We want a toy workbench for children of three and up, for nurseries and for parents who are tired of plastic ones. The play has to be real: take a tool off the bench and hang it back, clamp a piece of work, turn one thing and see it drive another, and bolt together something of your own. The loose bits, up to 4 kg of them, need a home on the bench. We expect to sell 20,000 a year.

The child works standing, so the working surface should be 440 to 540 mm off the floor, with nothing on the bench higher than 900. It may take 650 x 450 mm of floor with everything opened out, not counting what the child builds. One parent carries it, so 6.5 kg at most. Kids lean on these with 15 kg and shove them sideways with 100 N, and the joints mustn't work loose. It has to stay up on a 10 degree slope. Whatever clamps should open at least 35 mm, hold by itself, and grip with 100 N when a child pushes with 10 N. EN 71 applies: no splinters, no sharp edges, safe paint.

It ships flat, and a parent puts it together with hand tools from the box. It must leave us at 35 euros or less. Remember that we're a wooden toy maker: we don't work metal, so anything metal comes from a catalogue, and I can pay for five small moulds at the very most, only where wood won't do.

---

**What the child does to it**

1. **Loads.** I size the worktop for 200 N, a third above the brief's 15 kg, and the storage for 50 N. A 100 N shove along the top, shared by four legs, is 25 N at each foot. I add one case of my own: a child pulls the top of the upright board with 50 N.

2. **Stability.** The feet cover 532 x 272 mm. With the centre of gravity as high as the worktop (490), a 10 degree slope moves the weight 86 mm; half the depth is 136. The worktop overhangs the front feet by only 9 mm, so leaning on its edge gives 200 x 9 = 1.8 N m, against 57 x 136 = 7.8 N m from the bench's weight.

**A light frame that ships flat**

3. **Four legs, not two end panels.** Panels of 12 mm MDF, 290 x 478, would weigh 2.5 kg the pair. They would replace 0.7 kg of legs and side aprons and take the bench from 5.8 to about 7.6 kg, over the limit. So there are four pine legs, 30 x 18 x 478, under a 580 x 290 x 12 MDF worktop.

4. **Aprons carry the top.** Four pine aprons are doweled and glued under it. A 200 mm strip of worktop over the 206 mm between front and rear aprons sags about 0.5 mm under 200 N (E = 2.5 GPa).

5. **Dowels take the shove, bolts pull tight.** Each leg has two 8 mm beech dowels, 32 mm apart. The shove gives 25 N x 453 mm = 11.3 N m per joint, so 11,300 / 32 = 354 N per dowel, or 7 MPa of shear. Two M4 bolts per leg run through leg and apron into cross dowels in the side apron, so a parent can retighten them.

6. **The tray is the store.** It is 550 x 236 mm, bolted between the legs. Its 6 mm MDF floor sits in grooves, and the plywood walls rise 37 mm above it, enough to keep in a 34 mm block.

**A board where gears mesh**

7. **Grid.** The 9 mm plywood board has 27 holes on a 50 mm grid, so diagonal neighbours are 70.7 mm apart. A 12-tooth gear of 95 mm and an 8-tooth gear of 68 mm, with teeth 12 high, have pitch radii of 41.5 and 28, together 69.5. They mesh on every diagonal with 1.2 mm left at the roots, at 1.5 to 1.

8. **Height.** A large gear in the bottom row clears the 24 mm foot rail by 1.5 mm. In the top row it would hit the tool rack, which I accept; small gears fit there. A peg behind the hung hammer pushes its handle about 3 mm forward.

9. **Foot.** Two pine rails grip the board and are screwed from below, the front one through the rear apron. The two rows of three screws are 24 mm apart, so the 50 N pull puts at most 50 x 308 / 24 / 3 = 214 N on a screw.

**A clamp that a child can close**

10. **Screw, not cam.** A cam with 35 mm of throw needs 17.5 mm of eccentricity. To hold itself at a friction of 0.2 it must be 175 mm across, far too big to hang on the front. A screw of 18 mm with 4 mm pitch has a lead angle of 4.4 degrees and holds by friction.

11. **Beech, not steel.** A bought steel spindle and nut would eat into the 35 euros. We can turn a beech screw ourselves, and the fixed jaw, tapped, is its nut.

12. **Grip.** At a friction of 0.35, thread and hub shoulder together resist like a 9.3 mm lever; at 0.4, like one of 10.5. The bar is 202 mm long, so that even centred its end is 109 mm out: 10 x 109 / 10.5 = 104 N. A bar 80 mm shorter would sweep less, but centred its 69 mm would give only 74 N, even at 0.35.

13. **Travel.** The stroke is 40 mm. Two beech rods keep the moving jaw level and still pass right through the fixed jaw when open. A ring on the screw's tail ends the travel. Its front edge never leaves the bore through apron and guard, so no finger gets between ring and jaw.

**Things to build and tools to do it**

14. **Construction set.** Plywood strips with 13 mm holes every 50 mm, two 34 mm cubes and a long block make a windmill and more. The cubes are too big for the 31.7 mm small-parts cylinder.

15. **Bolts, nuts and pegs are moulded.** Each bench has four bolts, four nuts and five pegs: 260,000 pieces a year. Turning, shaping and threading that many in beech is labour the price can't carry, and a peg must spring. That takes four moulds: two bolts and a nut in ABS, a peg in PP.

16. **Tools.** Hammer, wrench and screwdriver hang in a notched rack, and a blunt saw hangs on a peg. Wrench and screwdriver fit the play bolts.

**How our shop makes it**

- Legs, aprons, rails: pine strip with rounded long edges, cut to length and drilled in jigs. Legs and aprons keep one section throughout; the rails' ends are rounded too.
- Worktop, board, rack, gears, strips, saw, wrench, moving jaw: routed from sheet. Inside corners keep a cutter's radius.
- Tray walls and bin: plywood, grooved or rebated, glued.
- Vise screw, handle caps, hammer and screwdriver handles: turned beech.
- Cubes, block, fixed jaw, guard: sawn and drilled beech.
- Most small wooden pieces are tumbled to break their edges. Wood is painted, varnished or oiled, with glue faces masked where needed.
- Bought: M4 and M6 bolts, cross dowels, sleeve nuts, wood screws, steel angle brackets, their wall screws and plugs (not drawn), beech dowels.

**Order of assembly**

At the factory:
1. Glue the tray and the bin.
2. Build the vise, glue it to the front apron and screw it through the guard.
3. Glue the aprons to the worktop; glue in the leg dowels and set the cross dowels.
4. Screw rack and rails to the board.

At home, with a 2.5 mm hex key, two of 4 mm and cross-head screwdrivers of sizes 2 and 3:
1. Slide the vise's bar to the right, clear of the left leg, and bolt on the bin, the front legs, the tray, then the rear legs.
2. Screw the two brackets to the worktop and the board on from below, then fix the brackets to the wall.
3. Peg on the gears, hang up the tools, bolt up the windmill.

**Check against the brief**

- Worktop height 440 to 540: met, 490 mm.
- Nothing over 900: met, board top at 798 mm; the windmill's hub is 757 mm up and its sails reach 117 further, 874 in all.
- Floor 650 x 450: met, 580 x 380 mm with the vise open, and 290 + 156 + 178 = 624 mm wide with the bar slid out.
- Mass 6.5 kg: met, 5.8 kg over all pieces; the worktop alone is 1.5.
- Leaning, 15 kg: met on the worktop by calculation, under 1 mm of sag with the aprons included, and 2.1 MPa in the 200 mm strip against about 22 for 12 mm MDF; on the vise's end, to be tested with the wall fixings, which must hold (150 x 99 - 57 x 136) / 505 = 14 N; missed there while the bench stands loose, because it tips.
- Shove of 100 N: to be tested with the wall fixings; 7 MPa in the dowels before the bolts' friction helps. Missed while the bench stands loose: 57 x 266 / 490 = 31 N along the top can tip it.
- Joints that mustn't work loose: not shown. The M4 bolts clamp 33 mm of pine across the grain, which shrinks and creeps, and nothing locks them. The frame must go through repeated leaning and shoving, and if they slacken, it needs locking threads against turning and set times for retightening, since locking alone doesn't make up for shrinkage.
- Loose pieces, 4 kg: met by calculation; 50 N in the middle of the tray's floor, on a strip 200 mm wide and 218 long, gives 2.3 MPa, against about 23 for 6 mm MDF. All the pieces supplied have a place on the bench.
- Slope of 10 degrees: met for the bench, 86 mm against 136. The windmill stands loose on a foot 34 mm deep with its centre of gravity about 150 mm up, and topples at about 6.5 degrees. That stays open: its foot must become at least 2 x 150 x tan 10 = 53 mm deep.
- Opening 35 mm: met, 40.
- Holds by itself: met, 4.4 degrees of lead against a friction angle of 11.3 even at a friction of 0.2.
- Grip of 100 N from 10 N: to be tested with the bar centred, where 10 x 109 / 10.5 = 104 N at a friction of 0.4 leaves only 4 N to spare; slid to one side, its end is 178 mm out and gives 170 N.
- EN 71: to be tested, the steel brackets' edges too. Nuts and pegs are small parts, so the bench isn't for under-threes.
- Flat, hand tools: met, as worktop with aprons (72 mm), tray (50) and board with rack and rails (59) stack to 181 mm, except that a masonry wall needs a drill for the brackets. Is that acceptable?
- Five moulds, no metalwork: met, four moulds and catalogue steel.
- 35 euros: not costed; material, labour, bought parts, moulds and packing must be priced before release. The beech vise, the sheet and strip parts and the moulded small pieces serve it.

Other weak spots: while the bench stands loose, pressing down on the open vise's end with about 57 x 136 / 99 = 78 N tips it forward (131 N with the vise shut), and so does a pull of 57 x 136 / 798 = 10 N at the board's top: a child can pull it over. So two bought steel brackets, 50 x 50 x 15, hold the worktop to the wall, each screwed through it into the rear apron. At their lower wall screws, 505 mm up, the 50 N pull puts (50 x 798 - 57 x 136) / 505 = 64 N on the pair, and a 100 N shove away from the wall at least (100 x 490 - 57 x 136) / 505 = 82 N, or all 100 N where the floor gives the feet no grip; a 100 N shove along the top lifts the far bracket with (100 x 490 - 57 x 266) / 522 = 65 N. Before release, the wall fixings must be tested for these loads and for 15 kg on the vise, and no child may use the bench until it is fixed. The brackets add cost, need packing behind them where a skirting is thicker than 9 mm, and must be undone before the bench is carried. Equal gears mesh nowhere on the board, and the pegs' pull-out force, estimated at 10 N, needs a trial.

design.py (build123d, millimetres) builds the pieces and their assembly, and ends with product, the parts list, where each made piece names the folder of its shop programs. Its other words: bodies: what moves as one, the first standing still; joins: how the copies of a body hold; joints: a tree, each at 0 in the pose drawn; after: joints that move first; holds_by: the pair that keeps a setting, or hand, or load; loose: taken away before the rest moves; stops: copies that meet at the end of a range; loops: pins that close a linkage; order: each copy with the way it comes from, and how far; show: about six seconds of the product at work; comes_out: pulls right out; carries: the load of its use; yearly: how many are made in a year; spec: the ratings, loads, sizes and flows of such a product; lead: screwed in along its way. Part 1 of 2:

FILE: design.py
"""Wooden play workbench with pegboard, gears, hand tools, vise, bin and a bolted windmill."""
from math import acos, atan2, cos, degrees, hypot, radians, sin, sqrt, tan

from build123d import *


GRID = 50
EDGE_R, SMALL_EDGE_R, LEAD_IN = 2, 1, 0.4  # edges that tumbling breaks are drawn square
GLUE, FIT, PLAY = 0.1, 0.2, 0.5  # room in glued seats, push fits, and grooves or running fits

# Hardware
SCREW_D, SCREW_HOLE, PILOT = 3.5, 4, 2.5
GUARD_SCREW_L, BOARD_SCREW_L, RAIL_SCREW_L = 60, 35, 30
APRON_SCREW_D, APRON_SCREW_L, APRON_SCREW_HOLE = 4, 80, 4.5  # up through rear apron and worktop into the front rail
RACK_SCREW_D, RACK_SCREW_L, RACK_SCREW_HOLE, RACK_PILOT = 3, 30, 3.5, 2
TIP_ROOM = 1  # under screws, dowels and tenons
M6, M6_HOLE, M6_HEAD, M6_KEY, M6_SOCKET, M6_PAN_H = 6, 6.6, 13.4, 4, 2.5, 4.6  # ISO 10642 and ISO 7045 M6
M4, M4_HOLE, M4_HEAD, M4_KEY, M4_SOCKET = 4, 4.5, 9, 2.5, 1.5  # ISO 10642 M4
FRAME_BOLT_L, TRAY_BOLT_L, BIN_BOLT_L = 60, 25, 20
CROSS_D, CROSS_L, CROSS_SLOT, CROSS_AT = 8, 10, 1.2, 20  # M4 cross dowel, and its distance from the apron's end
SLEEVE_D, SLEEVE_L, SLEEVE_HOLE, SLEEVE_HEAD_D, SLEEVE_HEAD_T = 9, 12, 9.5, 15, 2.5  # M6 sleeve nut
SLEEVE_SEAT, DRILL_POINT = 5, 118  # in the legs
DOWEL_D, DOWEL_L, DOWEL_IN_TOP = 6, 25, 8

# Frame
TOP_L, TOP_W, TOP_T, TOP_R, TOP_Z = 580, 290, 12, 20, 490
FRAME_L, FRAME_W = 532, 236
LEG_W, LEG_T, LEG_H = 30, 18, TOP_Z - TOP_T
LEG_X, FRAME_Y = (FRAME_L - LEG_W) / 2, FRAME_W / 2
APRON_T, FRONT_APRON_H, APRON_H = 15, 60, 50
SIDE_T, SIDE_L = 21, FRAME_W - 2 * APRON_T
SIDE_X, APRON_Y = (FRAME_L - SIDE_T) / 2, FRAME_Y - APRON_T / 2
FRAME_BOLT_DROPS = (17, 37)
LEG_DOWEL_D, LEG_DOWEL_X, LEG_DOWEL_DROPS = 8, LEG_X - 5, (9, 41)  # two dowels hold each leg square to its apron
DOWEL_XS, DOWEL_YS = (-215, 215), (-60, 60)
DOWELS = [(x, s * APRON_Y) for x in DOWEL_XS for s in (-1, 1)] + [(s * SIDE_X, y) for y in DOWEL_YS for s in (-1, 1)]

# Wall brackets: their screws end above the frame bolts
BRACKET_L, BRACKET_W, BRACKET_T, BRACKET_R, BRACKET_HOLES = 50, 15, 2, 5, (15, 35)
BRACKET_XS, BRACKET_SCREW_L = (-SIDE_X, SIDE_X), 25

# Tray
TRAY_L, TRAY_H, TRAY_T, TRAY_Z = 550, 50, 9, 129
FLOOR_T, FLOOR_Z, GROOVE = 6, 117, 4  # thickness and groove
WALL_L = TRAY_L - 2 * (TRAY_T - GROOVE)

# Pegboard, foot rails and rack
BOARD_L, BOARD_H, BOARD_SIDE_H, BOARD_T, BOARD_R, BOARD_Y = 480, 308, 256, 9, 40, FRAME_Y
BOARD_HOLE, COLUMNS, ROWS, MIDDLE_ROW = 14, 9, 3, 123
RAIL_L, RAIL_T, RAIL_H, RAIL_R = 484, 15, 24, 6
RAIL_YS = (BOARD_Y - RAIL_T / 2, BOARD_Y + BOARD_T + RAIL_T / 2)
RAIL_SCREW_XS, BOARD_SCREW_XS = (-170, 0, 170), (-210, -70, 70, 210)
RACK_L, RACK_W, RACK_T, RACK_R, RACK_TOP = 450, 35, 9, 15, 223
NOTCHES, NOTCH_W, NOTCH_PITCH, NOTCH_OUT = 5, 15, 80, 22
RACK_SCREW_XS = (-200, -120, -40, 40, 120, 200)

# Bin
BIN_W, BIN_D, BIN_H, BIN_T, BIN_FRONT_H, BIN_FLAT = 90, 58, 68, 6, 24, 22
BIN_X, BIN_Z, BIN_BOLT_H = 171, 405, 53
BIN_REBATE = 3

# Vise: the fixed jaw is its nut, and stands just proud of the worktop's edge, so that work goes in from above
VISE_X, VISE_Z = -156, 448
FIXED_JAW_L, FIXED_JAW_H, FIXED_JAW_T = 140, 54, TOP_W / 2 - FRAME_Y + 1
JAW_L, JAW_H, JAW_T, JAW_R = 120, 48, 15, 5
HUB_D, HUB_L, BAR_OUT = 35, 34, 20
ROD_D, BAR_L, BAR_SHIFT = 10, 202, 51  # drawn slid to the right, clear of the left leg and its bolts
CAP_D, CAP_L, CAP_SEAT = 16, 22, 14
SPINDLE_D, SPINDLE_PITCH, SPINDLE_TURNS, STROKE = 18, 4, 16, 40
MOUTH_D, MOUTH_L = 19, 8  # room in the fixed jaw for the thread's run-out
JAW_HOLE, GARTER_D, GARTER_W, PIN_D, PIN_L = 24, 16, 5, 4, 25  # two pins in the jaw run in a groove of the screw
JOURNAL_D, JOURNAL_L, PIN_X = JAW_HOLE - 2 * PLAY, JAW_T - 2 * PLAY, (GARTER_D + PLAY + PIN_D) / 2
GUIDE_X, GUIDE_L, GUIDE_SEAT = 48, 85, 10
STOP_D, STOP_T, STOP_BORE, STOP_HOLE = 28, 14, 14, 30
GUARD_L, GUARD_H, GUARD_T, GUARD_SCREW_X = 74, 44, 28, 26
SPINDLE_L = JAW_T + FIXED_JAW_T + STROKE
STOP_AT = SPINDLE_L + STOP_T / 2

# Coarse threads: depth and root flat as shares of the pitch
THREAD_ANGLE, THREAD_DEPTH, THREAD_FLAT, THREAD_PLAY = 60, 0.45, 0.25, 0.6

# Gears: a large one meshes with a small one on its diagonals and clears the foot rail; two small ones just clear each other
LARGE_TEETH, LARGE_D, SMALL_TEETH, SMALL_D, TOOTH_H, GEAR_T = 12, 95, 8, 68, 12, 12
TOOTH_ROOT_W, TOOTH_W, TOOTH_TIP_W, TOOTH_TIP_R, TOOTH_ROOT_R = 12, 10, 4, 2.5, 2.2
GEAR_BORE = 17
GEARS = {"pale": (-1, 0, 10), "red": (1, 1, 0), "yellow": (2, 0, 0), "teal": (4, 0, 6)}  # column, row, angle
PEG_HEAD_D, PEG_HEAD_H, PEG_RIM = 28, 4.5, 1.5
PEG_BARREL_L, PEG_TIP_L, PEG_BORE, PEG_CROWN = GEAR_T + 2 * PLAY, 5, 11, 2.8
PEG_BARB, PEG_RAMP, PEG_SLIT, PEG_SLIT_L, DRAFT = 0.4, 1.2, 3, 19, 1
PEG_L = PEG_BARREL_L + BOARD_T + PEG_TIP_L

# Tools
TOOL_T, TOOL_CORNER_R = 6, 2.2
TOOL_NOTCH = {"hammer": -2, "wrench": -1, "screwdriver": 0}
HEAD_T, HEAD_R, EYE_W, CLAW_SLIT, CLAW_ROOT = 20, 3, 24, 4, -34
POLL_D, POLL_Y, POLL_X, POLL_L, NECK_D, NECK_X, NECK_L = 26, 16, 21, 12, 17, 16, 5
CLAW, HOLLOW, THROAT, CROWN, NAPE = (-52, -6), (-27, 11), (-EYE_W / 2, 7), (-12, 30), (NECK_X, 26)
HANDLE_L, HANDLE_NECK_D, HANDLE_END_D = 130, 13, 19
TENON_L = 20
GRIP_D, GRIP_L, GRIP_R, FLUTES, FLUTE_D, FLUTE_DEPTH = 22, 60, 5, 6, 8, 1.2
BLADE_L, TIP_T, TIP_L, TIP_R = 75, 3.5, 13, 8  # the tip fits the play bolts' slots
WRENCH_HEAD_W, WRENCH_HEAD_RISE, WRENCH_NECK_W, WRENCH_NECK_L, WRENCH_END_D, WRENCH_L = 47, 6, 13, 38, 26, 107
SAW_PEG, SAW_EYE_R, SAW_GRIP_R, SAW_EYE_L, SAW_EYE_ANGLE = (-4, 1), 13, 17, 17, 222
SAW_LOOP = [(-29, -47), (-48, -18), (-34, 8), (6, 25), (24, 12), (21, -25)]
SAW_TOE, SAW_HEEL_R = [(32, -131), (10, -137)], 32

# Construction set
STRIP_W, STRIP_T, PLAY_HOLE, MAST_HOLES, SAIL_HOLES = 32, 6, 13, 6, 5
SHORT_STRIP_HOLES = 3
CUBE, BLOCK_L = 34, 90
BOLT_D, BOLT_PITCH, HEX_AF, HEX_R, HEX_T, HEX_RIM, BOSS_D, DOME_H = 12.5, 4, 24, 2.5, 7, 2, 17, 5
SLOT_W, SLOT_DEPTH, CORE_D = 4, 4, 5.5
POCKET, CORE_DRAFT, PLAIN_L = 4.5, 0.5, 2 * BOLT_PITCH
SHORT_BOLT_L, LONG_BOLT_L = 14 * BOLT_PITCH, 22 * BOLT_PITCH  # for a cube and two strips, and two cubes and a strip
NUT_T, NUT_SWEEP, NIP = 12, 330, 3
WINDMILL_AT, WINDMILL_YAW, SAIL_ANGLE, FOOT_BOLT_ANGLE, HUB_BOLT_ANGLE = (254, -106), -45, 40, -50, -75
BLOCK_AT, BLOCK_YAW, SHORT_STRIP_AT, SHORT_STRIP_YAW = (203, 55), -59, (-15, -13), 70
LYING_AT, LEANING_AT, LEAN, SPARE_NUT_YS = (-27.5, -9), (25.5, 9.3), 30, (4.8, 17)


def along(origin, z_dir):
    """A place whose z axis points along z_dir."""
    return Plane(origin, z_dir=z_dir).location


def drill(places, d, depth=None):
    with Locations(*places):
        Hole(d / 2, depth)


def countersink(places, d=SCREW_HOLE, head=2 * SCREW_D):
    with Locations(*places):
        CounterSinkHole(d / 2, head / 2, counter_sink_angle=90)


def rim(builder, end=-1):
    """The outer edges of the top face, or of the bottom face for end 0."""
    return builder.faces().sort_by(Axis.Z)[end].outer_wire().edges()


def corners(builder, *points):
    return [builder.vertices().sort_by_distance((*p, 0))[0] for p in points]


def root_d(d, pitch):
    return d - 2 * THREAD_DEPTH * pitch


def lash(pitch):
    """The end play of a coarse screw in its nut."""
    return (2 * THREAD_FLAT - 1) * pitch + (2 * THREAD_DEPTH * pitch + THREAD_PLAY) * tan(radians(THREAD_ANGLE / 2))


def thread_turn(pitch, tip_r, tip_w, outward, angle=360):
    """One right-hand turn of a thread's section from +x up the z axis; it widens from its tip, outward (1) or inward (-1)."""
    height = THREAD_DEPTH * pitch + FIT
    base_r, base_w = tip_r + outward * height, tip_w + 2 * height * tan(radians(THREAD_ANGLE / 2))
    with BuildPart(mode=Mode.PRIVATE) as p:
        with BuildLine():
            Helix(pitch, pitch * angle / 360, tip_r)
        with BuildSketch(Plane.XZ):
            Polygon((tip_r, -tip_w / 2), (base_r, -base_w / 2), (base_r, base_w / 2), (tip_r, tip_w / 2), align=None)
        sweep(is_frenet=True)
    return p.part


def cut_thread(d, pitch, start, turns, inside=False):
    """Cuts a thread up the z axis; its groove crosses +x at z = start."""
    floor = (d + THREAD_PLAY) / 2 if inside else root_d(d, pitch) / 2
    groove = thread_turn(pitch, floor, THREAD_FLAT * pitch, -1 if inside else 1)
    for turn in range(turns):
        add(Pos(Z=start + turn * pitch) * groove, mode=Mode.SUBTRACT)


def tap(d, pitch, length):
    drill([(0, 0, length)], root_d(d, pitch) + THREAD_PLAY)
    cut_thread(d, pitch, -pitch / 2, round(length / pitch) + 2, inside=True)


UP = (Align.CENTER, Align.CENTER, Align.MIN)
DOWN = (Align.CENTER, Align.CENTER, Align.MAX)
FRONT, BACK, BELOW, ABOVE, LEFT, RIGHT = (0, -1, 0), (0, 1, 0), (0, 0, -1), (0, 0, 1), (-1, 0, 0), (1, 0, 0)


def leg(side):
    with BuildPart() as p:
        with BuildSketch():
            RectangleRounded(LEG_W, LEG_T, EDGE_R)
        extrude(amount=LEG_H)
        bolts = [along((side * (SIDE_X - LEG_X), -LEG_T / 2, LEG_H - drop), FRONT) for drop in FRAME_BOLT_DROPS]
        countersink(bolts, M4_HOLE, M4_HEAD)
        dowels = [along((side * (LEG_DOWEL_X - LEG_X), LEG_T / 2, LEG_H - drop), BACK) for drop in LEG_DOWEL_DROPS]
        drill(dowels, LEG_DOWEL_D, DOWEL_L - APRON_T + TIP_ROOM)
        countersink([along((0, -LEG_T / 2, TRAY_Z), FRONT)], M6_HOLE, M6_HEAD)
        drill([along((0, LEG_T / 2, TRAY_Z), BACK)], SLEEVE_HOLE, SLEEVE_SEAT)
        with Locations(along((0, LEG_T / 2 - SLEEVE_SEAT, TRAY_Z), FRONT)):
            Cone(SLEEVE_HOLE / 2, 0, SLEEVE_HOLE / 2 / tan(radians(DRILL_POINT / 2)), align=UP, mode=Mode.SUBTRACT)
    return p.part


def make_left_leg():
    return leg(-1)


def make_right_leg():
    return leg(1)


def long_apron(height):
    with BuildPart() as p:
        with BuildSketch(Plane.YZ):
            RectangleRounded(APRON_T, height, SMALL_EDGE_R, align=(Align.CENTER, Align.MAX))
        extrude(amount=FRAME_L / 2, both=True)
        drill([(x, 0) for x in DOWEL_XS], DOWEL_D, DOWEL_L - DOWEL_IN_TOP + TIP_ROOM)
        drill([along((s * SIDE_X, 0, -drop), FRONT) for s in (-1, 1) for drop in FRAME_BOLT_DROPS], M4_HOLE)
        drill([along((s * LEG_DOWEL_X, 0, -drop), FRONT) for s in (-1, 1) for drop in LEG_DOWEL_DROPS], LEG_DOWEL_D)
    return p.part


def make_rear_apron():
    with BuildPart() as p:
        add(long_apron(APRON_H))
        countersink([along((x, 0, -APRON_H), BELOW) for x in RAIL_SCREW_XS], APRON_SCREW_HOLE, 2 * APRON_SCREW_D)
        drill([(x, 0) for x in BRACKET_XS], PILOT, BRACKET_SCREW_L - BRACKET_T - TOP_T + TIP_ROOM)
    return p.part


def make_front_apron():
    z = VISE_Z - LEG_H
    with BuildPart() as p:
        add(long_apron(FRONT_APRON_H))
        drill([along((VISE_X, 0, z), FRONT)], STOP_HOLE)
        drill([along((VISE_X + x, 0, z), FRONT) for x in (-GUIDE_X, GUIDE_X)], ROD_D + 4 * PLAY)
        drill([along((VISE_X + x, 0, z), FRONT) for x in (-GUARD_SCREW_X, GUARD_SCREW_X)], SCREW_HOLE)
        drill([along((BIN_X, 0, BIN_Z + BIN_BOLT_H - LEG_H), FRONT)], SLEEVE_HOLE)
    return p.part


def make_side_apron():
    """The cross dowels go in from its inner face, +x."""
    with BuildPart() as p:
        with BuildSketch(Plane.XZ):
            RectangleRounded(SIDE_T, APRON_H, SMALL_EDGE_R, align=(Align.CENTER, Align.MAX))
        extrude(amount=SIDE_L / 2, both=True)
        drill([(0, y) for y in DOWEL_YS], DOWEL_D, DOWEL_L - DOWEL_IN_TOP + TIP_ROOM)
        ends = [along((0, s * SIDE_L / 2, -drop), (0, s, 0)) for s in (-1, 1) for drop in FRAME_BOLT_DROPS]
        drill(ends, M4_HOLE, FRAME_BOLT_L - LEG_T - APRON_T + TIP_ROOM)
        seats = [along((SIDE_T / 2, s * (SIDE_L / 2 - CROSS_AT), -drop), RIGHT) for s in (-1, 1) for drop in FRAME_BOLT_DROPS]
        drill(seats, CROSS_D + PLAY, (SIDE_T + CROSS_L + PLAY) / 2)
    return p.part


def make_worktop():
    with BuildPart() as p:
        with BuildSketch():
            RectangleRounded(TOP_L, TOP_W, TOP_R)
        extrude(amount=TOP_T)
        fillet(rim(p) + rim(p, 0), EDGE_R)
        drill([along(at, BELOW) for at in DOWELS], DOWEL_D, DOWEL_IN_TOP + PLAY)
        drill([(x, RAIL_YS[0]) for x in RAIL_SCREW_XS], APRON_SCREW_HOLE)
        drill([(x, APRON_Y) for x in BRACKET_XS], SCREW_HOLE)
        countersink([along((x, RAIL_YS[1]), BELOW) for x in RAIL_SCREW_XS])
    return p.part


def tray_wall(length, round_ends=False):
    """Lies on its outer face, the floor's groove upward."""
    with BuildPart() as p:
        Box(length, TRAY_H, TRAY_T, align=UP)
        outer = rim(p, 0) if round_ends else rim(p, 0).filter_by(Axis.X)
        fillet([*outer, rim(p).sort_by(Axis.Y)[-1]], EDGE_R)
        with Locations((0, FLOOR_Z - TRAY_Z - (FLOOR_T - PLAY) / 2, TRAY_T)):
            Box(length, FLOOR_T + PLAY, GROOVE, align=DOWN, mode=Mode.SUBTRACT)
    return p.part


def make_tray_side():
    with BuildPart() as p:
        add(tray_wall(WALL_L))
        drill([(-LEG_X, 0), (LEG_X, 0)], SLEEVE_HOLE)
    return p.part


def make_tray_end():
    with BuildPart() as p:
        add(tray_wall(FRAME_W, round_ends=True))
        with Locations((0, 0, TRAY_T)), GridLocations(FRAME_W - TRAY_T, 0, 2, 1):
            Box(TRAY_T, TRAY_H, GROOVE, align=DOWN, mode=Mode.SUBTRACT)
    return p.part


def make_tray_floor():
    with BuildPart() as p:
        Box(WALL_L - 2 * PLAY, FRAME_W - 2 * (TRAY_T - GROOVE + PLAY), FLOOR_T, align=UP)
    return p.part


def rail_outline():
    with BuildSketch() as outline:
        Rectangle(RAIL_L, RAIL_T)
        fillet(outline.vertices().group_by(Axis.Y)[0], EDGE_R)
    return outline.sketch


def foot_rail(bite):
    with BuildPart() as p:
        Box(RAIL_L, RAIL_T, RAIL_H, align=UP)
        fillet(rim(p).sort_by(Axis.Y)[:-1], RAIL_R)
        extrude(rail_outline(), amount=RAIL_H, mode=Mode.INTERSECT)
        drill([along((x, 0), BELOW) for x in RAIL_SCREW_XS], PILOT, bite + TIP_ROOM)
    return p.part


def make_front_rail():
    with BuildPart() as p:
        add(foot_rail(APRON_SCREW_L - APRON_H - TOP_T))
        pilots = [along((x, RAIL_T / 2, RAIL_H / 2), BACK) for x in BOARD_SCREW_XS]
        drill(pilots, PILOT, BOARD_SCREW_L - RAIL_T - BOARD_T + PLAY)
    return p.part


def make_rear_rail():
    with BuildPart() as p:
        add(foot_rail(RAIL_SCREW_L - TOP_T))
        countersink([along((x, -RAIL_T / 2, RAIL_H / 2), FRONT) for x in BOARD_SCREW_XS])
    return p.part


def make_pegboard():
    left, right = (-BOARD_L / 2, BOARD_SIDE_H), (BOARD_L / 2, BOARD_SIDE_H)
    with BuildPart() as p:
        with BuildSketch() as outline:
            with BuildLine():
                Polyline(left, (-BOARD_L / 2, 0), (BOARD_L / 2, 0), right)
                ThreePointArc(right, (0, BOARD_H), left)
            make_face()
            fillet(corners(outline, left, right), BOARD_R)
        extrude(amount=BOARD_T)
        fillet(rim(p) + rim(p, 0), SMALL_EDGE_R)
        with Locations((0, MIDDLE_ROW)), GridLocations(GRID, GRID, COLUMNS, ROWS):
            Hole(BOARD_HOLE / 2)
        drill([(x, RAIL_H / 2) for x in BOARD_SCREW_XS], SCREW_HOLE)
        countersink([along((x, RACK_TOP - RACK_T / 2), BELOW) for x in RACK_SCREW_XS], RACK_SCREW_HOLE, 2 * RACK_SCREW_D)
    return p.part


def make_rack():
    with BuildPart() as p:
        with BuildSketch() as outline:
            Rectangle(RACK_L, RACK_W, align=(Align.CENTER, Align.MAX))
            fillet(outline.vertices().group_by(Axis.Y)[0], RACK_R)
            with Locations((0, -RACK_W)), GridLocations(NOTCH_PITCH, 0, NOTCHES, 1):
                SlotCenterToCenter(2 * (RACK_W - NOTCH_OUT), NOTCH_W, rotation=90, mode=Mode.SUBTRACT)
            fillet(outline.vertices().group_by(Axis.Y)[0].sort_by(Axis.X)[1:-1], EDGE_R)
        extrude(amount=RACK_T)
        fillet(rim(p) + rim(p, 0), SMALL_EDGE_R)
        drill([along((x, 0, RACK_T / 2), BACK) for x in RACK_SCREW_XS], RACK_PILOT, RACK_SCREW_L - BOARD_T + TIP_ROOM)
    return p.part


def bin_wall(height):
    """Lies on its outer face, rebated for the sides and the floor."""
    on_edge = (Align.CENTER, Align.MIN, Align.MIN)
    with BuildPart() as p:
        Box(BIN_W, height, BIN_T - BIN_REBATE, align=on_edge)
        with Locations((0, BIN_T)):
            Box(BIN_W - 2 * BIN_T, height - BIN_T, BIN_T, align=on_edge)
    return p.part


def make_bin_back():
    with BuildPart() as p:
        add(bin_wall(BIN_H))
        drill([(0, BIN_BOLT_H)], M6_HOLE)
    return p.part


def make_bin_front():
    return bin_wall(BIN_FRONT_H)


def make_bin_side():
    back, front = BIN_T - BIN_REBATE, BIN_D - BIN_T + BIN_REBATE
    with BuildPart() as p:
        with BuildSketch():
            Polygon((back, 0), (front, 0), (front, BIN_FRONT_H), (BIN_FLAT, BIN_H), (back, BIN_H), align=None)
        extrude(amount=BIN_T)
    return p.part

def make_bin_floor():
    with BuildPart() as p:
        Box(BIN_W - 2 * BIN_T, BIN_D - 2 * (BIN_T - BIN_REBATE), BIN_T, align=UP)
    return p.part


def make_fixed_jaw():
    """Lies on its gripping face."""
    with BuildPart() as p:
        with BuildSketch(Plane.YZ):
            RectangleRounded(FIXED_JAW_H, FIXED_JAW_T, EDGE_R, align=(Align.CENTER, Align.MIN))
        extrude(amount=FIXED_JAW_L / 2, both=True)
        drill([(-GUIDE_X, 0), (GUIDE_X, 0)], ROD_D + PLAY)
        pilots = [(x, 0, FIXED_JAW_T) for x in (-GUARD_SCREW_X, GUARD_SCREW_X)]
        drill(pilots, PILOT, GUARD_SCREW_L - GUARD_T - APRON_T + TIP_ROOM)
        tap(SPINDLE_D, SPINDLE_PITCH, FIXED_JAW_T)
        drill([along((0, 0), BELOW)], MOUTH_D, MOUTH_L)
    return p.part


def make_moving_jaw():
    with BuildPart() as p:
        with BuildSketch():
            RectangleRounded(JAW_L, JAW_H, JAW_R)
        extrude(amount=JAW_T)
        fillet(rim(p), EDGE_R)
        Hole(JAW_HOLE / 2)
        drill([along((x, 0), BELOW) for x in (-GUIDE_X, GUIDE_X)], ROD_D, GUIDE_SEAT)
        drill([along((x, -JAW_H / 2, JAW_T / 2), FRONT) for x in (-PIN_X, PIN_X)], PIN_D, (JAW_H + PIN_L) / 2)
    return p.part


def dowel(hole, length):
    """A rod that is glued into a hole of that size."""
    with BuildPart() as p:
        Cylinder((hole - GLUE) / 2, length, align=UP)
        chamfer(rim(p) + rim(p, 0), LEAD_IN)
    return p.part


def make_guide_rod():
    return dowel(ROD_D, GUIDE_L)

def make_handle_bar():
    return dowel(ROD_D, BAR_L)


def make_handle_cap():
    with BuildPart() as p:
        Cylinder(CAP_D / 2, CAP_L, align=UP)
        fillet(rim(p) + rim(p, 0), EDGE_R)
        drill([along((0, 0), BELOW)], ROD_D, CAP_SEAT)
    return p.part


def make_vise_screw():
    """The hub pushes the jaw shut and the groove draws it open; the lead of 4.4 degrees holds by itself."""
    with BuildPart() as p:
        Cylinder(HUB_D / 2, HUB_L, align=UP)
        fillet(rim(p), EDGE_R)
        Cylinder(JOURNAL_D / 2, JOURNAL_L, align=DOWN)
        Cylinder(SPINDLE_D / 2, SPINDLE_L, align=DOWN)
        chamfer(rim(p, 0), (SPINDLE_D - STOP_BORE + GLUE) / 2)
        extrude(p.faces().sort_by(Axis.Z)[0], amount=STOP_T)
        with BuildSketch(Plane.XZ), Locations((GARTER_D / 2, -JAW_T / 2)):
            Rectangle(JOURNAL_D / 2, GARTER_W, align=(Align.MIN, Align.CENTER))
        revolve(mode=Mode.SUBTRACT)
        drill([along((0, 0, BAR_OUT), RIGHT)], ROD_D + PLAY)
        drill([along((0, 0, -STOP_AT), BACK)], PIN_D)
        cut_thread(SPINDLE_D, SPINDLE_PITCH, -SPINDLE_L - SPINDLE_PITCH + lash(SPINDLE_PITCH) / 2, SPINDLE_TURNS + 1)
    return p.part


def make_stop_guard():  # the end stop never leaves its bore, so no finger gets between stop and fixed jaw
    with BuildPart() as p:
        Box(GUARD_L, GUARD_H, GUARD_T, align=UP)
        Hole(STOP_HOLE / 2)
        countersink([(x, 0, GUARD_T) for x in (-GUARD_SCREW_X, GUARD_SCREW_X)])
    return p.part


def make_end_stop():  # glued and pinned on the screw's tail, so that rubbing on the fixed jaw can't undo it
    with BuildPart() as p:
        Cylinder(STOP_D / 2, STOP_T)
        Hole(STOP_BORE / 2)
        drill([along((0, 0), BACK)], PIN_D)
    return p.part


def gear(teeth, d):
    tip, pitch, root = d / 2, (d - TOOTH_H) / 2, d / 2 - TOOTH_H
    foot = root - TOOTH_ROOT_R
    with BuildSketch() as tooth:
        with BuildLine():
            flank = ThreePointArc((foot, TOOTH_ROOT_W / 2), (pitch, TOOTH_W / 2), (tip, TOOTH_TIP_W / 2))
            mirror(flank, Plane.XZ)
            Line(flank @ 0, (foot, -TOOTH_ROOT_W / 2))
            Line(flank @ 1, (tip, -TOOTH_TIP_W / 2))
        make_face()
        fillet(tooth.vertices().group_by(Axis.X)[-1], TOOTH_TIP_R)
    with BuildPart() as p:
        with BuildSketch() as outline:
            Circle(root)
            with PolarLocations(0, teeth):
                add(tooth.sketch)
            fillet([v for v in outline.vertices() if hypot(v.X, v.Y) < pitch], TOOTH_ROOT_R)
        extrude(amount=GEAR_T)
        fillet(rim(p), SMALL_EDGE_R)
        Hole(GEAR_BORE / 2)
    return p.part


def make_large_gear():
    return gear(LARGE_TEETH, LARGE_D)


def make_small_gear():
    return gear(SMALL_TEETH, SMALL_D)


def peg_body():
    """Domed head, a barrel that carries the gear and seats on the board, and a barb, sloped both ways so that a child can pull it out."""
    head, barrel, shank = PEG_HEAD_D / 2, (GEAR_BORE - PLAY) / 2, (BOARD_HOLE - FIT) / 2
    behind = -PEG_BARREL_L - BOARD_T
    with BuildPart() as p:
        with BuildSketch(Plane.XZ) as section:
            with BuildLine():
                side = Polyline((0, PEG_HEAD_H), (0, -PEG_L), (shank - PEG_BARB, -PEG_L),
                                (BOARD_HOLE / 2 + PEG_BARB, behind - PEG_RAMP), (shank, behind), (shank, -PEG_BARREL_L),
                                (barrel, -PEG_BARREL_L), (barrel, -FIT), (head, 0), (head, PEG_RIM))
                TangentArc(side @ 0, side @ 1, tangent=(1, 0))
            make_face()
            fillet(corners(section, (barrel, -FIT)), PLAY)
        revolve()
    return p.part


def peg_hollow():
    """The bore, and the crossed slits that leave four springy fingers"""
    slope, depth = tan(radians(DRAFT)), PEG_L + PEG_HEAD_H - PEG_CROWN
    with BuildPart() as p:
        with Locations((0, 0, -PEG_L)):
            Cone(PEG_BORE / 2, PEG_BORE / 2 - slope * depth, depth, align=UP)
        fillet(rim(p), SMALL_EDGE_R)
        for plane in (Plane.XZ, Plane.YZ):
            with BuildSketch(plane), Locations((0, -PEG_L)):
                Trapezoid(PEG_SLIT, PEG_SLIT_L, 90 - DRAFT, align=(Align.CENTER, Align.MIN))
            extrude(amount=GEAR_BORE / 2, both=True)
    return p.part


def make_peg():
    with BuildPart() as p:
        add(peg_body())
        add(peg_hollow(), mode=Mode.SUBTRACT)
    return p.part


def hammer_outline():
    with BuildSketch() as outline:
        with BuildLine():
            Polyline(THROAT, (-EYE_W / 2, 0), (NECK_X, 0), NAPE)
            TangentArc(CROWN, NAPE, tangent=(1, 0))
            TangentArc(CROWN, CLAW, tangent=(-1, 0))
            ThreePointArc(CLAW, HOLLOW, THROAT)
        make_face()
        fillet(corners(outline, THROAT, CLAW), HEAD_R + FIT)
    return outline.sketch


def poll_section():
    """The turned end of the hammer head: shoulder, neck and striking face."""
    face, shoulder = POLL_X + POLL_L, NECK_X - NECK_L
    poll = [(face, POLL_D / 2), (POLL_X, POLL_D / 2)]
    neck = [(NECK_X + s * NECK_L / 2, NECK_D / 2) for s in (1, -1)]
    with BuildSketch() as section:
        Polygon((-2 * face, 0), (face, 0), *poll, *neck, (shoulder, POLL_D), (-2 * face, POLL_D), align=None)
        fillet(corners(section, *poll, *neck), EDGE_R)
    return section.sketch


def make_hammer_head():  # flat cheeks with rounded edges
    with BuildPart() as p:
        extrude(hammer_outline(), amount=HEAD_T / 2, both=True)
        fillet([e for e in rim(p) + rim(p, 0) if e.center().Y > FIT and e.center().X < NECK_X - FIT], HEAD_R)
        with Locations((NECK_X, POLL_Y)):
            Cylinder(POLL_D, POLL_D, rotation=(0, 90, 0), align=UP)
        revolve(Pos(Y=POLL_Y) * poll_section(), Axis((0, POLL_Y), (1, 0)), mode=Mode.INTERSECT)
        with Locations((CLAW_ROOT - HEAD_T / 2, 0)):
            Box(HEAD_T, 2 * POLL_D, CLAW_SLIT, mode=Mode.SUBTRACT)
        drill([along((0, 0), FRONT)], ROD_D, TENON_L + TIP_ROOM)
    return p.part


def make_hammer_handle():
    with BuildPart() as p:
        Cone(HANDLE_END_D / 2, HANDLE_NECK_D / 2, HANDLE_L, align=DOWN)
        fillet(rim(p, 0), EDGE_R)
        Cylinder((ROD_D - GLUE) / 2, TENON_L, align=UP)
        chamfer(rim(p), LEAD_IN)
    return p.part


def make_screwdriver_grip():
    with BuildPart() as p:
        Cylinder(GRIP_D / 2, GRIP_L, align=UP)
        fillet(rim(p), GRIP_R)
        with PolarLocations((GRIP_D + FLUTE_D) / 2 - FLUTE_DEPTH, FLUTES, start_angle=90):
            Cylinder(FLUTE_D / 2, GRIP_L, align=UP, mode=Mode.SUBTRACT)
        drill([along((0, 0), BELOW)], ROD_D, TENON_L)
    return p.part


def make_screwdriver_blade():
    with BuildPart() as p:
        add(dowel(ROD_D, BLADE_L + TENON_L))
        with BuildSketch(Plane.YZ), GridLocations(TIP_T + 2 * TIP_R, 0, 2, 1):
            SlotOverall(2 * TIP_L, 2 * TIP_R, rotation=90)
        extrude(amount=ROD_D, both=True, mode=Mode.SUBTRACT)
    return p.part


def make_wrench():
    """The jaw takes the hexagons of the play bolts and nuts."""
    neck, end, gap = WRENCH_NECK_W / 2, WRENCH_END_D / 2, HEX_AF / 2 + PLAY
    with BuildPart() as p:
        with BuildSketch() as outline:
            with BuildLine():
                edge = Polyline((0, 0), (neck, 0), (neck, -WRENCH_NECK_L), (end, end - WRENCH_L))
                mirror(edge, Plane.YZ)
                TangentArc(edge @ 1, (-end, end - WRENCH_L), tangent=edge % 1)
            make_face()
            with Locations((0, WRENCH_HEAD_RISE / 2)):
                SlotCenterToCenter(WRENCH_HEAD_RISE, WRENCH_HEAD_W, rotation=90)
            flank = gap * tan(radians(30))
            Polygon((0, 0), (gap, flank), (gap, WRENCH_HEAD_W), (-gap, WRENCH_HEAD_W), (-gap, flank), align=None, mode=Mode.SUBTRACT)
            half = [(gap, flank), (gap, WRENCH_HEAD_W), (neck, -WRENCH_HEAD_W / 2), (neck, -WRENCH_NECK_L)]
            fillet(corners(outline, (0, 0), *[(s * x, y) for x, y in half for s in (-1, 1)]), TOOL_CORNER_R)
        extrude(amount=TOOL_T)
        fillet(rim(p) + rim(p, 0), SMALL_EDGE_R)
    return p.part


def make_saw():
    """A blunt toy blade with a loop grip; the origin is the peg that it hangs on."""
    heel, spine = SAW_LOOP[0], SAW_LOOP[-1]
    flare = degrees(acos((SAW_EYE_R - SAW_GRIP_R) / SAW_EYE_L))
    with BuildSketch() as eye:
        with BuildLine():
            small = CenterArc((0, 0), SAW_EYE_R, flare, 360 - 2 * flare)
            large = CenterArc((SAW_EYE_L, 0), SAW_GRIP_R, -flare, 2 * flare)
            Line(small @ 1, large @ 0)
            Line(large @ 1, small @ 0)
        make_face()
    with BuildPart() as p:
        with BuildSketch() as outline:
            with BuildLine():
                arc = RadiusArc(heel, SAW_LOOP[1], SAW_HEEL_R)
                for point in SAW_LOOP[2:]:
                    arc = TangentArc(arc @ 1, point, tangent=arc % 1)
                back = Line(spine, SAW_TOE[0])
                TangentArc(*SAW_TOE, tangent=back % 1)
                Line(SAW_TOE[1], heel)
            make_face()
            fillet(corners(outline, heel, spine, SAW_TOE[1]), TOOL_CORNER_R)
            with Locations(Location((0, (GEAR_BORE - PLAY) / 2 - SAW_EYE_R), SAW_EYE_ANGLE)):
                add(eye.sketch, mode=Mode.SUBTRACT)
        extrude(amount=TOOL_T)
        fillet(p.edges().filter_by(Plane.XY), SMALL_EDGE_R)
    return p.part


def strip(holes):
    with BuildPart() as p:
        with BuildSketch():
            RectangleRounded((holes - 1) * GRID + STRIP_W, STRIP_W, EDGE_R)
        extrude(amount=STRIP_T)
        with GridLocations(GRID, 0, holes, 1):
            Hole(PLAY_HOLE / 2)
    return p.part


def make_mast():
    return strip(MAST_HOLES)


def make_sail():
    return strip(SAIL_HOLES)


def make_short_strip():
    return strip(SHORT_STRIP_HOLES)


def drilled_block(length, holes):
    with BuildPart() as p:
        with BuildSketch(Plane.YZ):
            RectangleRounded(CUBE, CUBE, EDGE_R)
        extrude(amount=length / 2, both=True)
        drill([along((0, 0), (1, 0, 0))], PLAY_HOLE)
        with Locations(Plane.XY, Plane.XZ), GridLocations(GRID, 0, holes, 1):
            Hole(PLAY_HOLE / 2)
    return p.part


def make_cube():
    return drilled_block(CUBE, 1)


def make_block():
    return drilled_block(BLOCK_L, 2)


def hexagon(across_flats, corner):
    with BuildSketch() as s:
        RegularPolygon(across_flats / 2, 6, major_radius=False)
        fillet(s.vertices(), corner)
    return s.sketch


def hexagon_prism(across_flats, corner, height):
    with BuildPart(mode=Mode.PRIVATE) as p:
        extrude(hexagon(across_flats, corner), amount=height)
        draft(p.faces().sort_by(Axis.Z)[1:-1], Plane.XY, DRAFT)
    return p.part


def pocket(top):
    """Cores out a moulded hexagon between its rim and its boss."""
    with Locations((0, 0, top)):
        add(hexagon_prism(HEX_AF - 2 * HEX_RIM, SMALL_EDGE_R, POCKET), rotation=(180, 0, 0), mode=Mode.SUBTRACT)
        Cone(BOSS_D / 2 + POCKET * tan(radians(DRAFT)), BOSS_D / 2, POCKET, align=DOWN)
    fillet(faces().filter_by(Plane.XY).sort_by(Axis.Z)[1].edges(), PLAY)


def play_bolt(length):
    """A hollow moulding, threaded nearly to its head; the bore narrows from both ends, where its core pins draw."""
    top, shank, lead = HEX_T + DOME_H, BOLT_D / 2, BOLT_PITCH / 2
    half = (top + length) / 2
    waist = CORE_D / 2 - half * tan(radians(CORE_DRAFT))
    with BuildPart() as p:
        with BuildSketch(Plane.XZ) as section:
            Polygon((0, -length), (shank - lead, -length), (shank, lead - length), (shank, 0), (HEX_AF, PLAY), (HEX_AF, HEX_T),
                    (0, HEX_T), align=None)
            fillet(corners(section, (shank, 0)), FIT)
        revolve()
        extrude(hexagon(HEX_AF, HEX_R), amount=length, both=True, mode=Mode.INTERSECT)
        pocket(HEX_T)
        with BuildSketch(Plane.XZ):
            with BuildLine():
                base = Polyline((0, top), (0, HEX_T), (BOSS_D / 2, HEX_T))
                TangentArc(base @ 0, base @ 1, tangent=(1, 0))
            make_face()
        revolve()
        with BuildSketch(Plane.YZ), Locations((0, top)):
            Trapezoid(SLOT_W, SLOT_DEPTH, 90 - DRAFT, rotation=180, align=(Align.CENTER, Align.MIN))
        extrude(amount=BOSS_D, both=True, mode=Mode.SUBTRACT)
        with Locations((0, 0, top - half)):
            Cone(waist, CORE_D / 2, half, align=UP, mode=Mode.SUBTRACT)
            Cone(CORE_D / 2, waist, half, align=DOWN, mode=Mode.SUBTRACT)
        cut_thread(BOLT_D, BOLT_PITCH, -length - BOLT_PITCH, (length - PLAIN_L) // BOLT_PITCH + 1)
    return p.part


def make_short_bolt():
    return play_bolt(SHORT_BOLT_L)


def make_long_bolt():
    return play_bolt(LONG_BOLT_L)


def make_play_nut():
    """Its thread is a little less than one turn, so that it draws straight from the mould; the bore guides the bolt"""
    bore, half, crest = (BOLT_D + THREAD_PLAY) / 2, NUT_T / 2, (root_d(BOLT_D, BOLT_PITCH) + THREAD_PLAY) / 2
    mouth = bore + half * tan(radians(DRAFT))
    crest_w = (1 - THREAD_FLAT) * BOLT_PITCH - 2 * (bore - crest) * tan(radians(THREAD_ANGLE / 2))
    with BuildPart() as p:
        add(hexagon_prism(HEX_AF, HEX_R, half))
        pocket(half)
        with BuildSketch(Plane.XZ):
            Polygon((0, 0), (bore, 0), (bore, BOLT_PITCH / 2), (mouth, half - PLAY), (mouth + PLAY, half), (0, half), align=None)
        revolve(mode=Mode.SUBTRACT)
        mirror(about=Plane.XY)
        add(Location((0, 0, -BOLT_PITCH * NUT_SWEEP / 720), -NUT_SWEEP / 2) * thread_turn(BOLT_PITCH, crest, crest_w, 1, NUT_SWEEP))
    return p.part


def make_dowel():  # fluted beech dowel; its flutes are drawn as an even glue gap
    return dowel(DOWEL_D, DOWEL_L)


def make_leg_dowel():  # fluted beech dowel, likewise
    return dowel(LEG_DOWEL_D, DOWEL_L)


def make_vise_pin():  # fluted beech dowel, likewise
    return dowel(PIN_D, PIN_L)


def cross_recess(z, size):
    with Locations((0, 0, z)):
        for angle in (0, 90):
            Box(size, size / 5, size / 3, rotation=(0, 0, angle), align=DOWN, mode=Mode.SUBTRACT)


def wood_screw(d, length):
    with BuildPart() as p:
        with BuildSketch(Plane.XZ):
            Polygon((0, 0), (0, -length), (0.15, -length), (d / 2, 1.2 * d - length), (d / 2, -d / 2), (d, 0), align=None)
        revolve()
        cross_recess(0, d)
    return p.part


def socket_bolt(d, length, head, key, socket):  # ISO 10642
    with BuildPart() as p:
        Cylinder(d / 2, length, align=DOWN)
        Cone(d / 2, head / 2, (head - d) / 2, align=DOWN)
        with BuildSketch():
            RegularPolygon(key / 2, 6, major_radius=False)
        extrude(amount=-socket, mode=Mode.SUBTRACT)
    return p.part


def make_frame_bolt():
    return socket_bolt(M4, FRAME_BOLT_L, M4_HEAD, M4_KEY, M4_SOCKET)


def make_tray_bolt():
    return socket_bolt(M6, TRAY_BOLT_L, M6_HEAD, M6_KEY, M6_SOCKET)


def make_cross_dowel():  # furniture barrel nut M4
    with BuildPart() as p:
        Cylinder(CROSS_D / 2, CROSS_L, rotation=(0, 90, 0))
        Hole(M4 / 2)
        with Locations((CROSS_L / 2, 0)):
            Box(2 * CROSS_SLOT, CROSS_SLOT, CROSS_D, mode=Mode.SUBTRACT)
    return p.part


def make_bin_bolt():  # ISO 7045
    with BuildPart() as p:
        Cylinder(M6, M6_PAN_H, align=UP)
        fillet(rim(p), M6_PAN_H / 2)
        Cylinder(M6 / 2, BIN_BOLT_L, align=DOWN)
        cross_recess(M6_PAN_H, M6)
    return p.part


def make_sleeve_nut():  # furniture connector nut M6 x 12
    with BuildPart() as p:
        Cylinder(SLEEVE_HEAD_D / 2, SLEEVE_HEAD_T, align=UP)
        fillet(rim(p), SMALL_EDGE_R)
        Cylinder(SLEEVE_D / 2, SLEEVE_L, align=DOWN)
        Cylinder(M6 / 2, SLEEVE_L, align=DOWN, mode=Mode.SUBTRACT)
        with BuildSketch():
            RegularPolygon(M6_KEY / 2, 6, major_radius=False)
        extrude(amount=SLEEVE_HEAD_T, mode=Mode.SUBTRACT)
    return p.part


def make_wall_bracket():
    """Furniture angle bracket; the origin is its hole over the rear apron, and the hole over the leg stays empty."""
    back = BRACKET_HOLES[-1]
    with BuildPart() as p:
        with Locations((0, back, 0)):
            Box(BRACKET_W, BRACKET_L, BRACKET_T, align=(Align.CENTER, Align.MAX, Align.MIN))
            Box(BRACKET_W, BRACKET_T, BRACKET_L, align=(Align.CENTER, Align.MAX, Align.MIN))
        front, top = p.edges().filter_by(Axis.Z).group_by(Axis.Y)[0], p.edges().filter_by(Axis.Y).group_by(Axis.Z)[-1]
        fillet([*front, *top], BRACKET_R)
        countersink([along((0, back - at, BRACKET_T), ABOVE) for at in BRACKET_HOLES])
        countersink([along((0, back - BRACKET_T, at), FRONT) for at in BRACKET_HOLES])
    return p.part


def on_bolt(stack):
    """A play nut, run up its bolt against a stack of that thickness and tightened by NIP degrees."""
    depth = stack + NUT_T / 2
    return Location((0, 0, -depth), NIP - 360 * (depth - lash(BOLT_PITCH) / 2) / BOLT_PITCH) * FLIP


def board_hole(column, row, out):
    return BOARD * Pos(column * GRID, MIDDLE_ROW + row * GRID, BOARD_T + out)


def notch(tool):
    return Pos(TOOL_NOTCH[tool] * NOTCH_PITCH, BOARD_Y - NOTCH_OUT, TOP_Z + RACK_TOP)


def copies(name, *numbers):
    return [f"{name}-{n}" for n in numbers]


def every(name, count):
    return copies(name, *range(1, count + 1))


def put(names, way, travel):
    return {"put": names, "from": way, "travel": travel}


UPRIGHT, FLIP, BOTH_SIDES = Rot(X=90), Rot(X=180), (Rot(), Rot(Z=180))
BOARD = Pos(0, BOARD_Y + BOARD_T, TOP_Z) * UPRIGHT
BIN = Pos(BIN_X, -FRAME_Y, BIN_Z) * UPRIGHT
VISE = Pos(VISE_X, -FRAME_Y, VISE_Z) * UPRIGHT
JAW = VISE * Pos(Z=FIXED_JAW_T)
SPINDLE = JAW * Pos(Z=JAW_T)

BAR = SPINDLE * Pos(BAR_SHIFT, 0, BAR_OUT) * Rot(Y=90)
BAR_SLIDE = BAR_L / 2 - CAP_SEAT - HUB_D / 2
WRENCH_RISE = sqrt((WRENCH_HEAD_W / 2 + SMALL_EDGE_R) ** 2 - (NOTCH_W / 2 + SMALL_EDGE_R) ** 2) - SMALL_EDGE_R

FOOT = Location((*WINDMILL_AT, TOP_Z + CUBE / 2), WINDMILL_YAW) * UPRIGHT
FOOT_BOLT = FOOT * Location((0, 0, CUBE + STRIP_T / 2), FOOT_BOLT_ANGLE)
HUB = FOOT * Pos(0, (MAST_HOLES - 1) * GRID, STRIP_T / 2)
HUB_BOLT = HUB * Location((0, 0, 2 * STRIP_T), HUB_BOLT_ANGLE)
FOOT_STACK, HUB_STACK = 2 * CUBE + STRIP_T, 3 * STRIP_T
FOOT_NUT, HUB_NUT = FOOT_BOLT * on_bolt(FOOT_STACK), HUB_BOLT * on_bolt(HUB_STACK)
WIND = Plane(FOOT).z_dir

BIN_FLOOR = Pos(BIN_X, -FRAME_Y - BIN_D / 2, BIN_Z + BIN_T)
LEDGE = (HEX_AF - BOLT_D) / 2
DROOP = degrees(atan2(LEDGE, SHORT_BOLT_L - BOLT_PITCH / 2))
LYING_BOLT = BIN_FLOOR * Pos(*LYING_AT) * Rot(Y=DROOP - 90) * Rot(Z=90) * Pos(Y=-HEX_AF / 2)
LEANING_BOLT = BIN_FLOOR * Pos(*LEANING_AT) * Rot(Y=90 + LEAN) * Rot(Z=90) * Pos(0, HEX_AF / 2, -HEX_T)
NUT_REACH = (HEX_AF / 2 - HEX_R) * cos(radians(LEAN - 30)) / cos(radians(30)) + HEX_R
SPARE_NUT_X = LEANING_AT[0] - (HEX_AF / 2 * cos(radians(LEAN)) + NUT_REACH - LEDGE) / sin(radians(LEAN))
SPARE_NUTS = [BIN_FLOOR * Pos(SPARE_NUT_X, y, HEX_AF / 2) * UPRIGHT for y in SPARE_NUT_YS]

if __name__ == "__main__":
    left_leg, right_leg, side_apron, dowel_pin = make_left_leg(), make_right_leg(), make_side_apron(), make_dowel()
    tray_side, tray_end, bin_side, tray_bolt = make_tray_side(), make_tray_end(), make_bin_side(), make_tray_bolt()
    frame_bolt, cross_dowel, leg_dowel = make_frame_bolt(), make_cross_dowel(), make_leg_dowel()

    guide_rod, cap, vise_pin, sleeve_nut = make_guide_rod(), make_handle_cap(), make_vise_pin(), make_sleeve_nut()
    large_gear, small_gear, peg = make_large_gear(), make_small_gear(), make_peg()
    sail, cube, short_bolt, play_nut = make_sail(), make_cube(), make_short_bolt(), make_play_nut()
    guard_screw, board_screw, rail_screw = (wood_screw(SCREW_D, n) for n in (GUARD_SCREW_L, BOARD_SCREW_L, RAIL_SCREW_L))
    apron_screw, rack_screw = wood_screw(APRON_SCREW_D, APRON_SCREW_L), wood_screw(RACK_SCREW_D, RACK_SCREW_L)
    wall_bracket, bracket_screw = make_wall_bracket(), wood_screw(SCREW_D, BRACKET_SCREW_L)
    gear_at = {name: board_hole(column, row, PLAY) * Rot(Z=angle) for name, (column, row, angle) in GEARS.items()}
    leg_faces = [side * Pos(Y=-FRAME_Y - LEG_T) * UPRIGHT for side in BOTH_SIDES]
    tray_bolts = [face * Pos(x, TRAY_Z) for face in leg_faces for x in (-LEG_X, LEG_X)]
    leg_bolts = [face * Pos(Y=LEG_H - drop) * side * Pos(X=-SIDE_X) for face in leg_faces for side in BOTH_SIDES for drop in FRAME_BOLT_DROPS]
    leg_dowels = [face * Pos(s * LEG_DOWEL_X, LEG_H - drop) for face in leg_faces for s in (-1, 1) for drop in LEG_DOWEL_DROPS]
    assembly = Compound(children=[
        Pos(Z=LEG_H) * make_worktop(),  # Worktop-1
        *[side * Pos(-LEG_X, -FRAME_Y - LEG_T / 2) * left_leg for side in BOTH_SIDES],  # Left leg
        *[side * Pos(LEG_X, -FRAME_Y - LEG_T / 2) * right_leg for side in BOTH_SIDES],  # Right leg
        Pos(0, -APRON_Y, LEG_H) * make_front_apron(),  # Front apron-1
        Pos(0, APRON_Y, LEG_H) * make_rear_apron(),  # Rear apron-1
        *[side * Pos(-SIDE_X, 0, LEG_H) * side_apron for side in BOTH_SIDES],  # Side apron
        *[Pos(x, y, LEG_H + DOWEL_IN_TOP - DOWEL_L) * dowel_pin for x, y in DOWELS],  # Dowel
        *[place * Pos(Z=-LEG_T - APRON_T) * leg_dowel for place in leg_dowels],  # Leg dowel
        *[place * frame_bolt for place in leg_bolts],  # Frame bolt
        *[place * Pos(Z=PLAY / 2 - LEG_T - APRON_T - CROSS_AT) * cross_dowel for place in leg_bolts],  # Cross dowel
        *[side * Pos(0, FRAME_Y, TRAY_Z) * UPRIGHT * tray_side for side in BOTH_SIDES],  # Tray side
        *[side * Location((-TRAY_L / 2, 0, TRAY_Z), 90) * UPRIGHT * tray_end for side in BOTH_SIDES],  # Tray end
        Pos(Z=FLOOR_Z - FLOOR_T) * make_tray_floor(),  # Tray floor-1
        *[place * tray_bolt for place in tray_bolts],  # Tray bolt
        *[place * Pos(Z=-LEG_T - TRAY_T) * FLIP * sleeve_nut for place in tray_bolts],  # Sleeve nut
        Pos(0, RAIL_YS[0], TOP_Z) * make_front_rail(),  # Front rail-1
        Location((0, RAIL_YS[1], TOP_Z), 180) * make_rear_rail(),  # Rear rail-1
        *[Pos(x, RAIL_YS[0], LEG_H - APRON_H) * FLIP * apron_screw for x in RAIL_SCREW_XS],  # Apron screw
        *[Pos(x, RAIL_YS[1], LEG_H) * FLIP * rail_screw for x in RAIL_SCREW_XS],  # Rail screw
        *[Pos(x, APRON_Y, TOP_Z) * wall_bracket for x in BRACKET_XS],  # Wall bracket
        *[Pos(x, APRON_Y, TOP_Z + BRACKET_T) * bracket_screw for x in BRACKET_XS],  # Bracket screw
        BOARD * make_pegboard(),  # Pegboard-1
        *[BOARD * Pos(x, RAIL_H / 2, -RAIL_T) * FLIP * board_screw for x in BOARD_SCREW_XS],  # Board screw
        Pos(0, BOARD_Y, TOP_Z + RACK_TOP - RACK_T) * make_rack(),  # Rack-1
        *[BOARD * Pos(x, RACK_TOP - RACK_T / 2) * FLIP * rack_screw for x in RACK_SCREW_XS],  # Rack screw
        BIN * make_bin_back(),  # Bin back-1
        BIN * Pos(Z=BIN_D) * Rot(Y=180) * make_bin_front(),  # Bin front-1
        *[BIN * Pos(X=x) * Rot(Y=-90) * bin_side for x in (BIN_T - BIN_W / 2, BIN_W / 2)],  # Bin side
        BIN_FLOOR * Pos(Z=-BIN_T) * make_bin_floor(),  # Bin floor-1
        BIN * Pos(0, BIN_BOLT_H, BIN_T) * make_bin_bolt(),  # Bin bolt-1
        BIN * Pos(0, BIN_BOLT_H, -APRON_T) * FLIP * sleeve_nut,  # Sleeve nut-5
        JAW * FLIP * make_fixed_jaw(),  # Fixed jaw-1
        VISE * Pos(Z=-APRON_T) * FLIP * make_stop_guard(),  # Stop guard-1
        *[VISE * Pos(x, 0, -APRON_T - GUARD_T) * FLIP * guard_screw for x in (-GUARD_SCREW_X, GUARD_SCREW_X)],  # Guard screw
        JAW * make_moving_jaw(),  # Moving jaw-1
        *[JAW * Pos(x, 0, GUIDE_SEAT - GUIDE_L) * guide_rod for x in (-GUIDE_X, GUIDE_X)],  # Guide rod
        SPINDLE * make_vise_screw(),  # Vise screw-1
        SPINDLE * Pos(Z=-STOP_AT) * make_end_stop(),  # End stop-1
        *[JAW * Pos(x, PIN_L / 2, JAW_T / 2) * UPRIGHT * vise_pin for x in (-PIN_X, PIN_X)],  # Vise pin
        SPINDLE * Pos(0, PIN_L / 2, -STOP_AT) * UPRIGHT * vise_pin,  # Vise pin-3
        BAR * Pos(Z=-BAR_L / 2) * make_handle_bar(),  # Handle bar-1
        *[BAR * end * Pos(Z=BAR_L / 2 - CAP_SEAT) * cap for end in (FLIP, Rot())],  # Handle cap
        gear_at["pale"] * large_gear,  # Pale gear-1
        gear_at["teal"] * large_gear,  # Teal gear-1
        gear_at["red"] * small_gear,  # Red gear-1
        gear_at["yellow"] * small_gear,  # Yellow gear-1
        *[board_hole(*at[:2], PEG_BARREL_L) * peg for at in (*GEARS.values(), SAW_PEG)],  # Peg
        board_hole(*SAW_PEG, PEG_BARREL_L / 2 - TOOL_T / 2) * make_saw(),  # Saw-1
        notch("hammer") * UPRIGHT * make_hammer_head(),  # Hammer head-1
        notch("hammer") * make_hammer_handle(),  # Hammer handle-1
        notch("wrench") * Pos(Z=WRENCH_RISE) * UPRIGHT * make_wrench(),  # Wrench-1
        notch("screwdriver") * make_screwdriver_grip(),  # Screwdriver grip-1
        notch("screwdriver") * Pos(Z=-BLADE_L) * make_screwdriver_blade(),  # Screwdriver blade-1
        *[FOOT * Pos(Z=s * (CUBE + STRIP_T) / 2) * Rot(Z=90) * cube for s in (1, -1)],  # Cube
        HUB * Location((0, -(MAST_HOLES - 1) * GRID / 2, -STRIP_T), 90) * make_mast(),  # Mast-1
        HUB * Rot(Z=SAIL_ANGLE) * sail,  # Grey sail-1
        HUB * Location((0, 0, STRIP_T), SAIL_ANGLE + 90) * sail,  # Blue sail-1
        FOOT_BOLT * make_long_bolt(),  # Long bolt-1
        *[place * short_bolt for place in (HUB_BOLT, LYING_BOLT, LEANING_BOLT)],  # Short bolt
        *[place * play_nut for place in (FOOT_NUT, HUB_NUT, *SPARE_NUTS)],  # Play nut
        Location((*BLOCK_AT, FLOOR_Z + CUBE / 2), BLOCK_YAW) * make_block(),  # Block-1
        Location((*SHORT_STRIP_AT, FLOOR_Z), SHORT_STRIP_YAW) * make_short_strip(),  # Short strip-1
    ])

ORANGE, GREY, RAIL_GREY, CREAM = "#f9993c paint", "#c9c7d6 paint", "#a79fae paint", "#ecdfc8 paint"
GREY_PLASTIC = "#cfcdd6 plastic"
OPEN, SLACK = 360 * STROKE / SPINDLE_PITCH, -90


def made(folder, material, finish=None):
    return {"folder": folder, "material": material, "finish": finish or material}


product = {
    "name": "Wooden toy workbench",
    "yearly": 20000,
    "pieces": {
        "Worktop": made("worktop", "MDF", ORANGE),
        "Left leg": made("left_leg", "pine"),
        "Right leg": made("right_leg", "pine"),
        "Front apron": made("front_apron", "pine"),
        "Rear apron": made("rear_apron", "pine"),
        "Side apron": made("side_apron", "pine"),
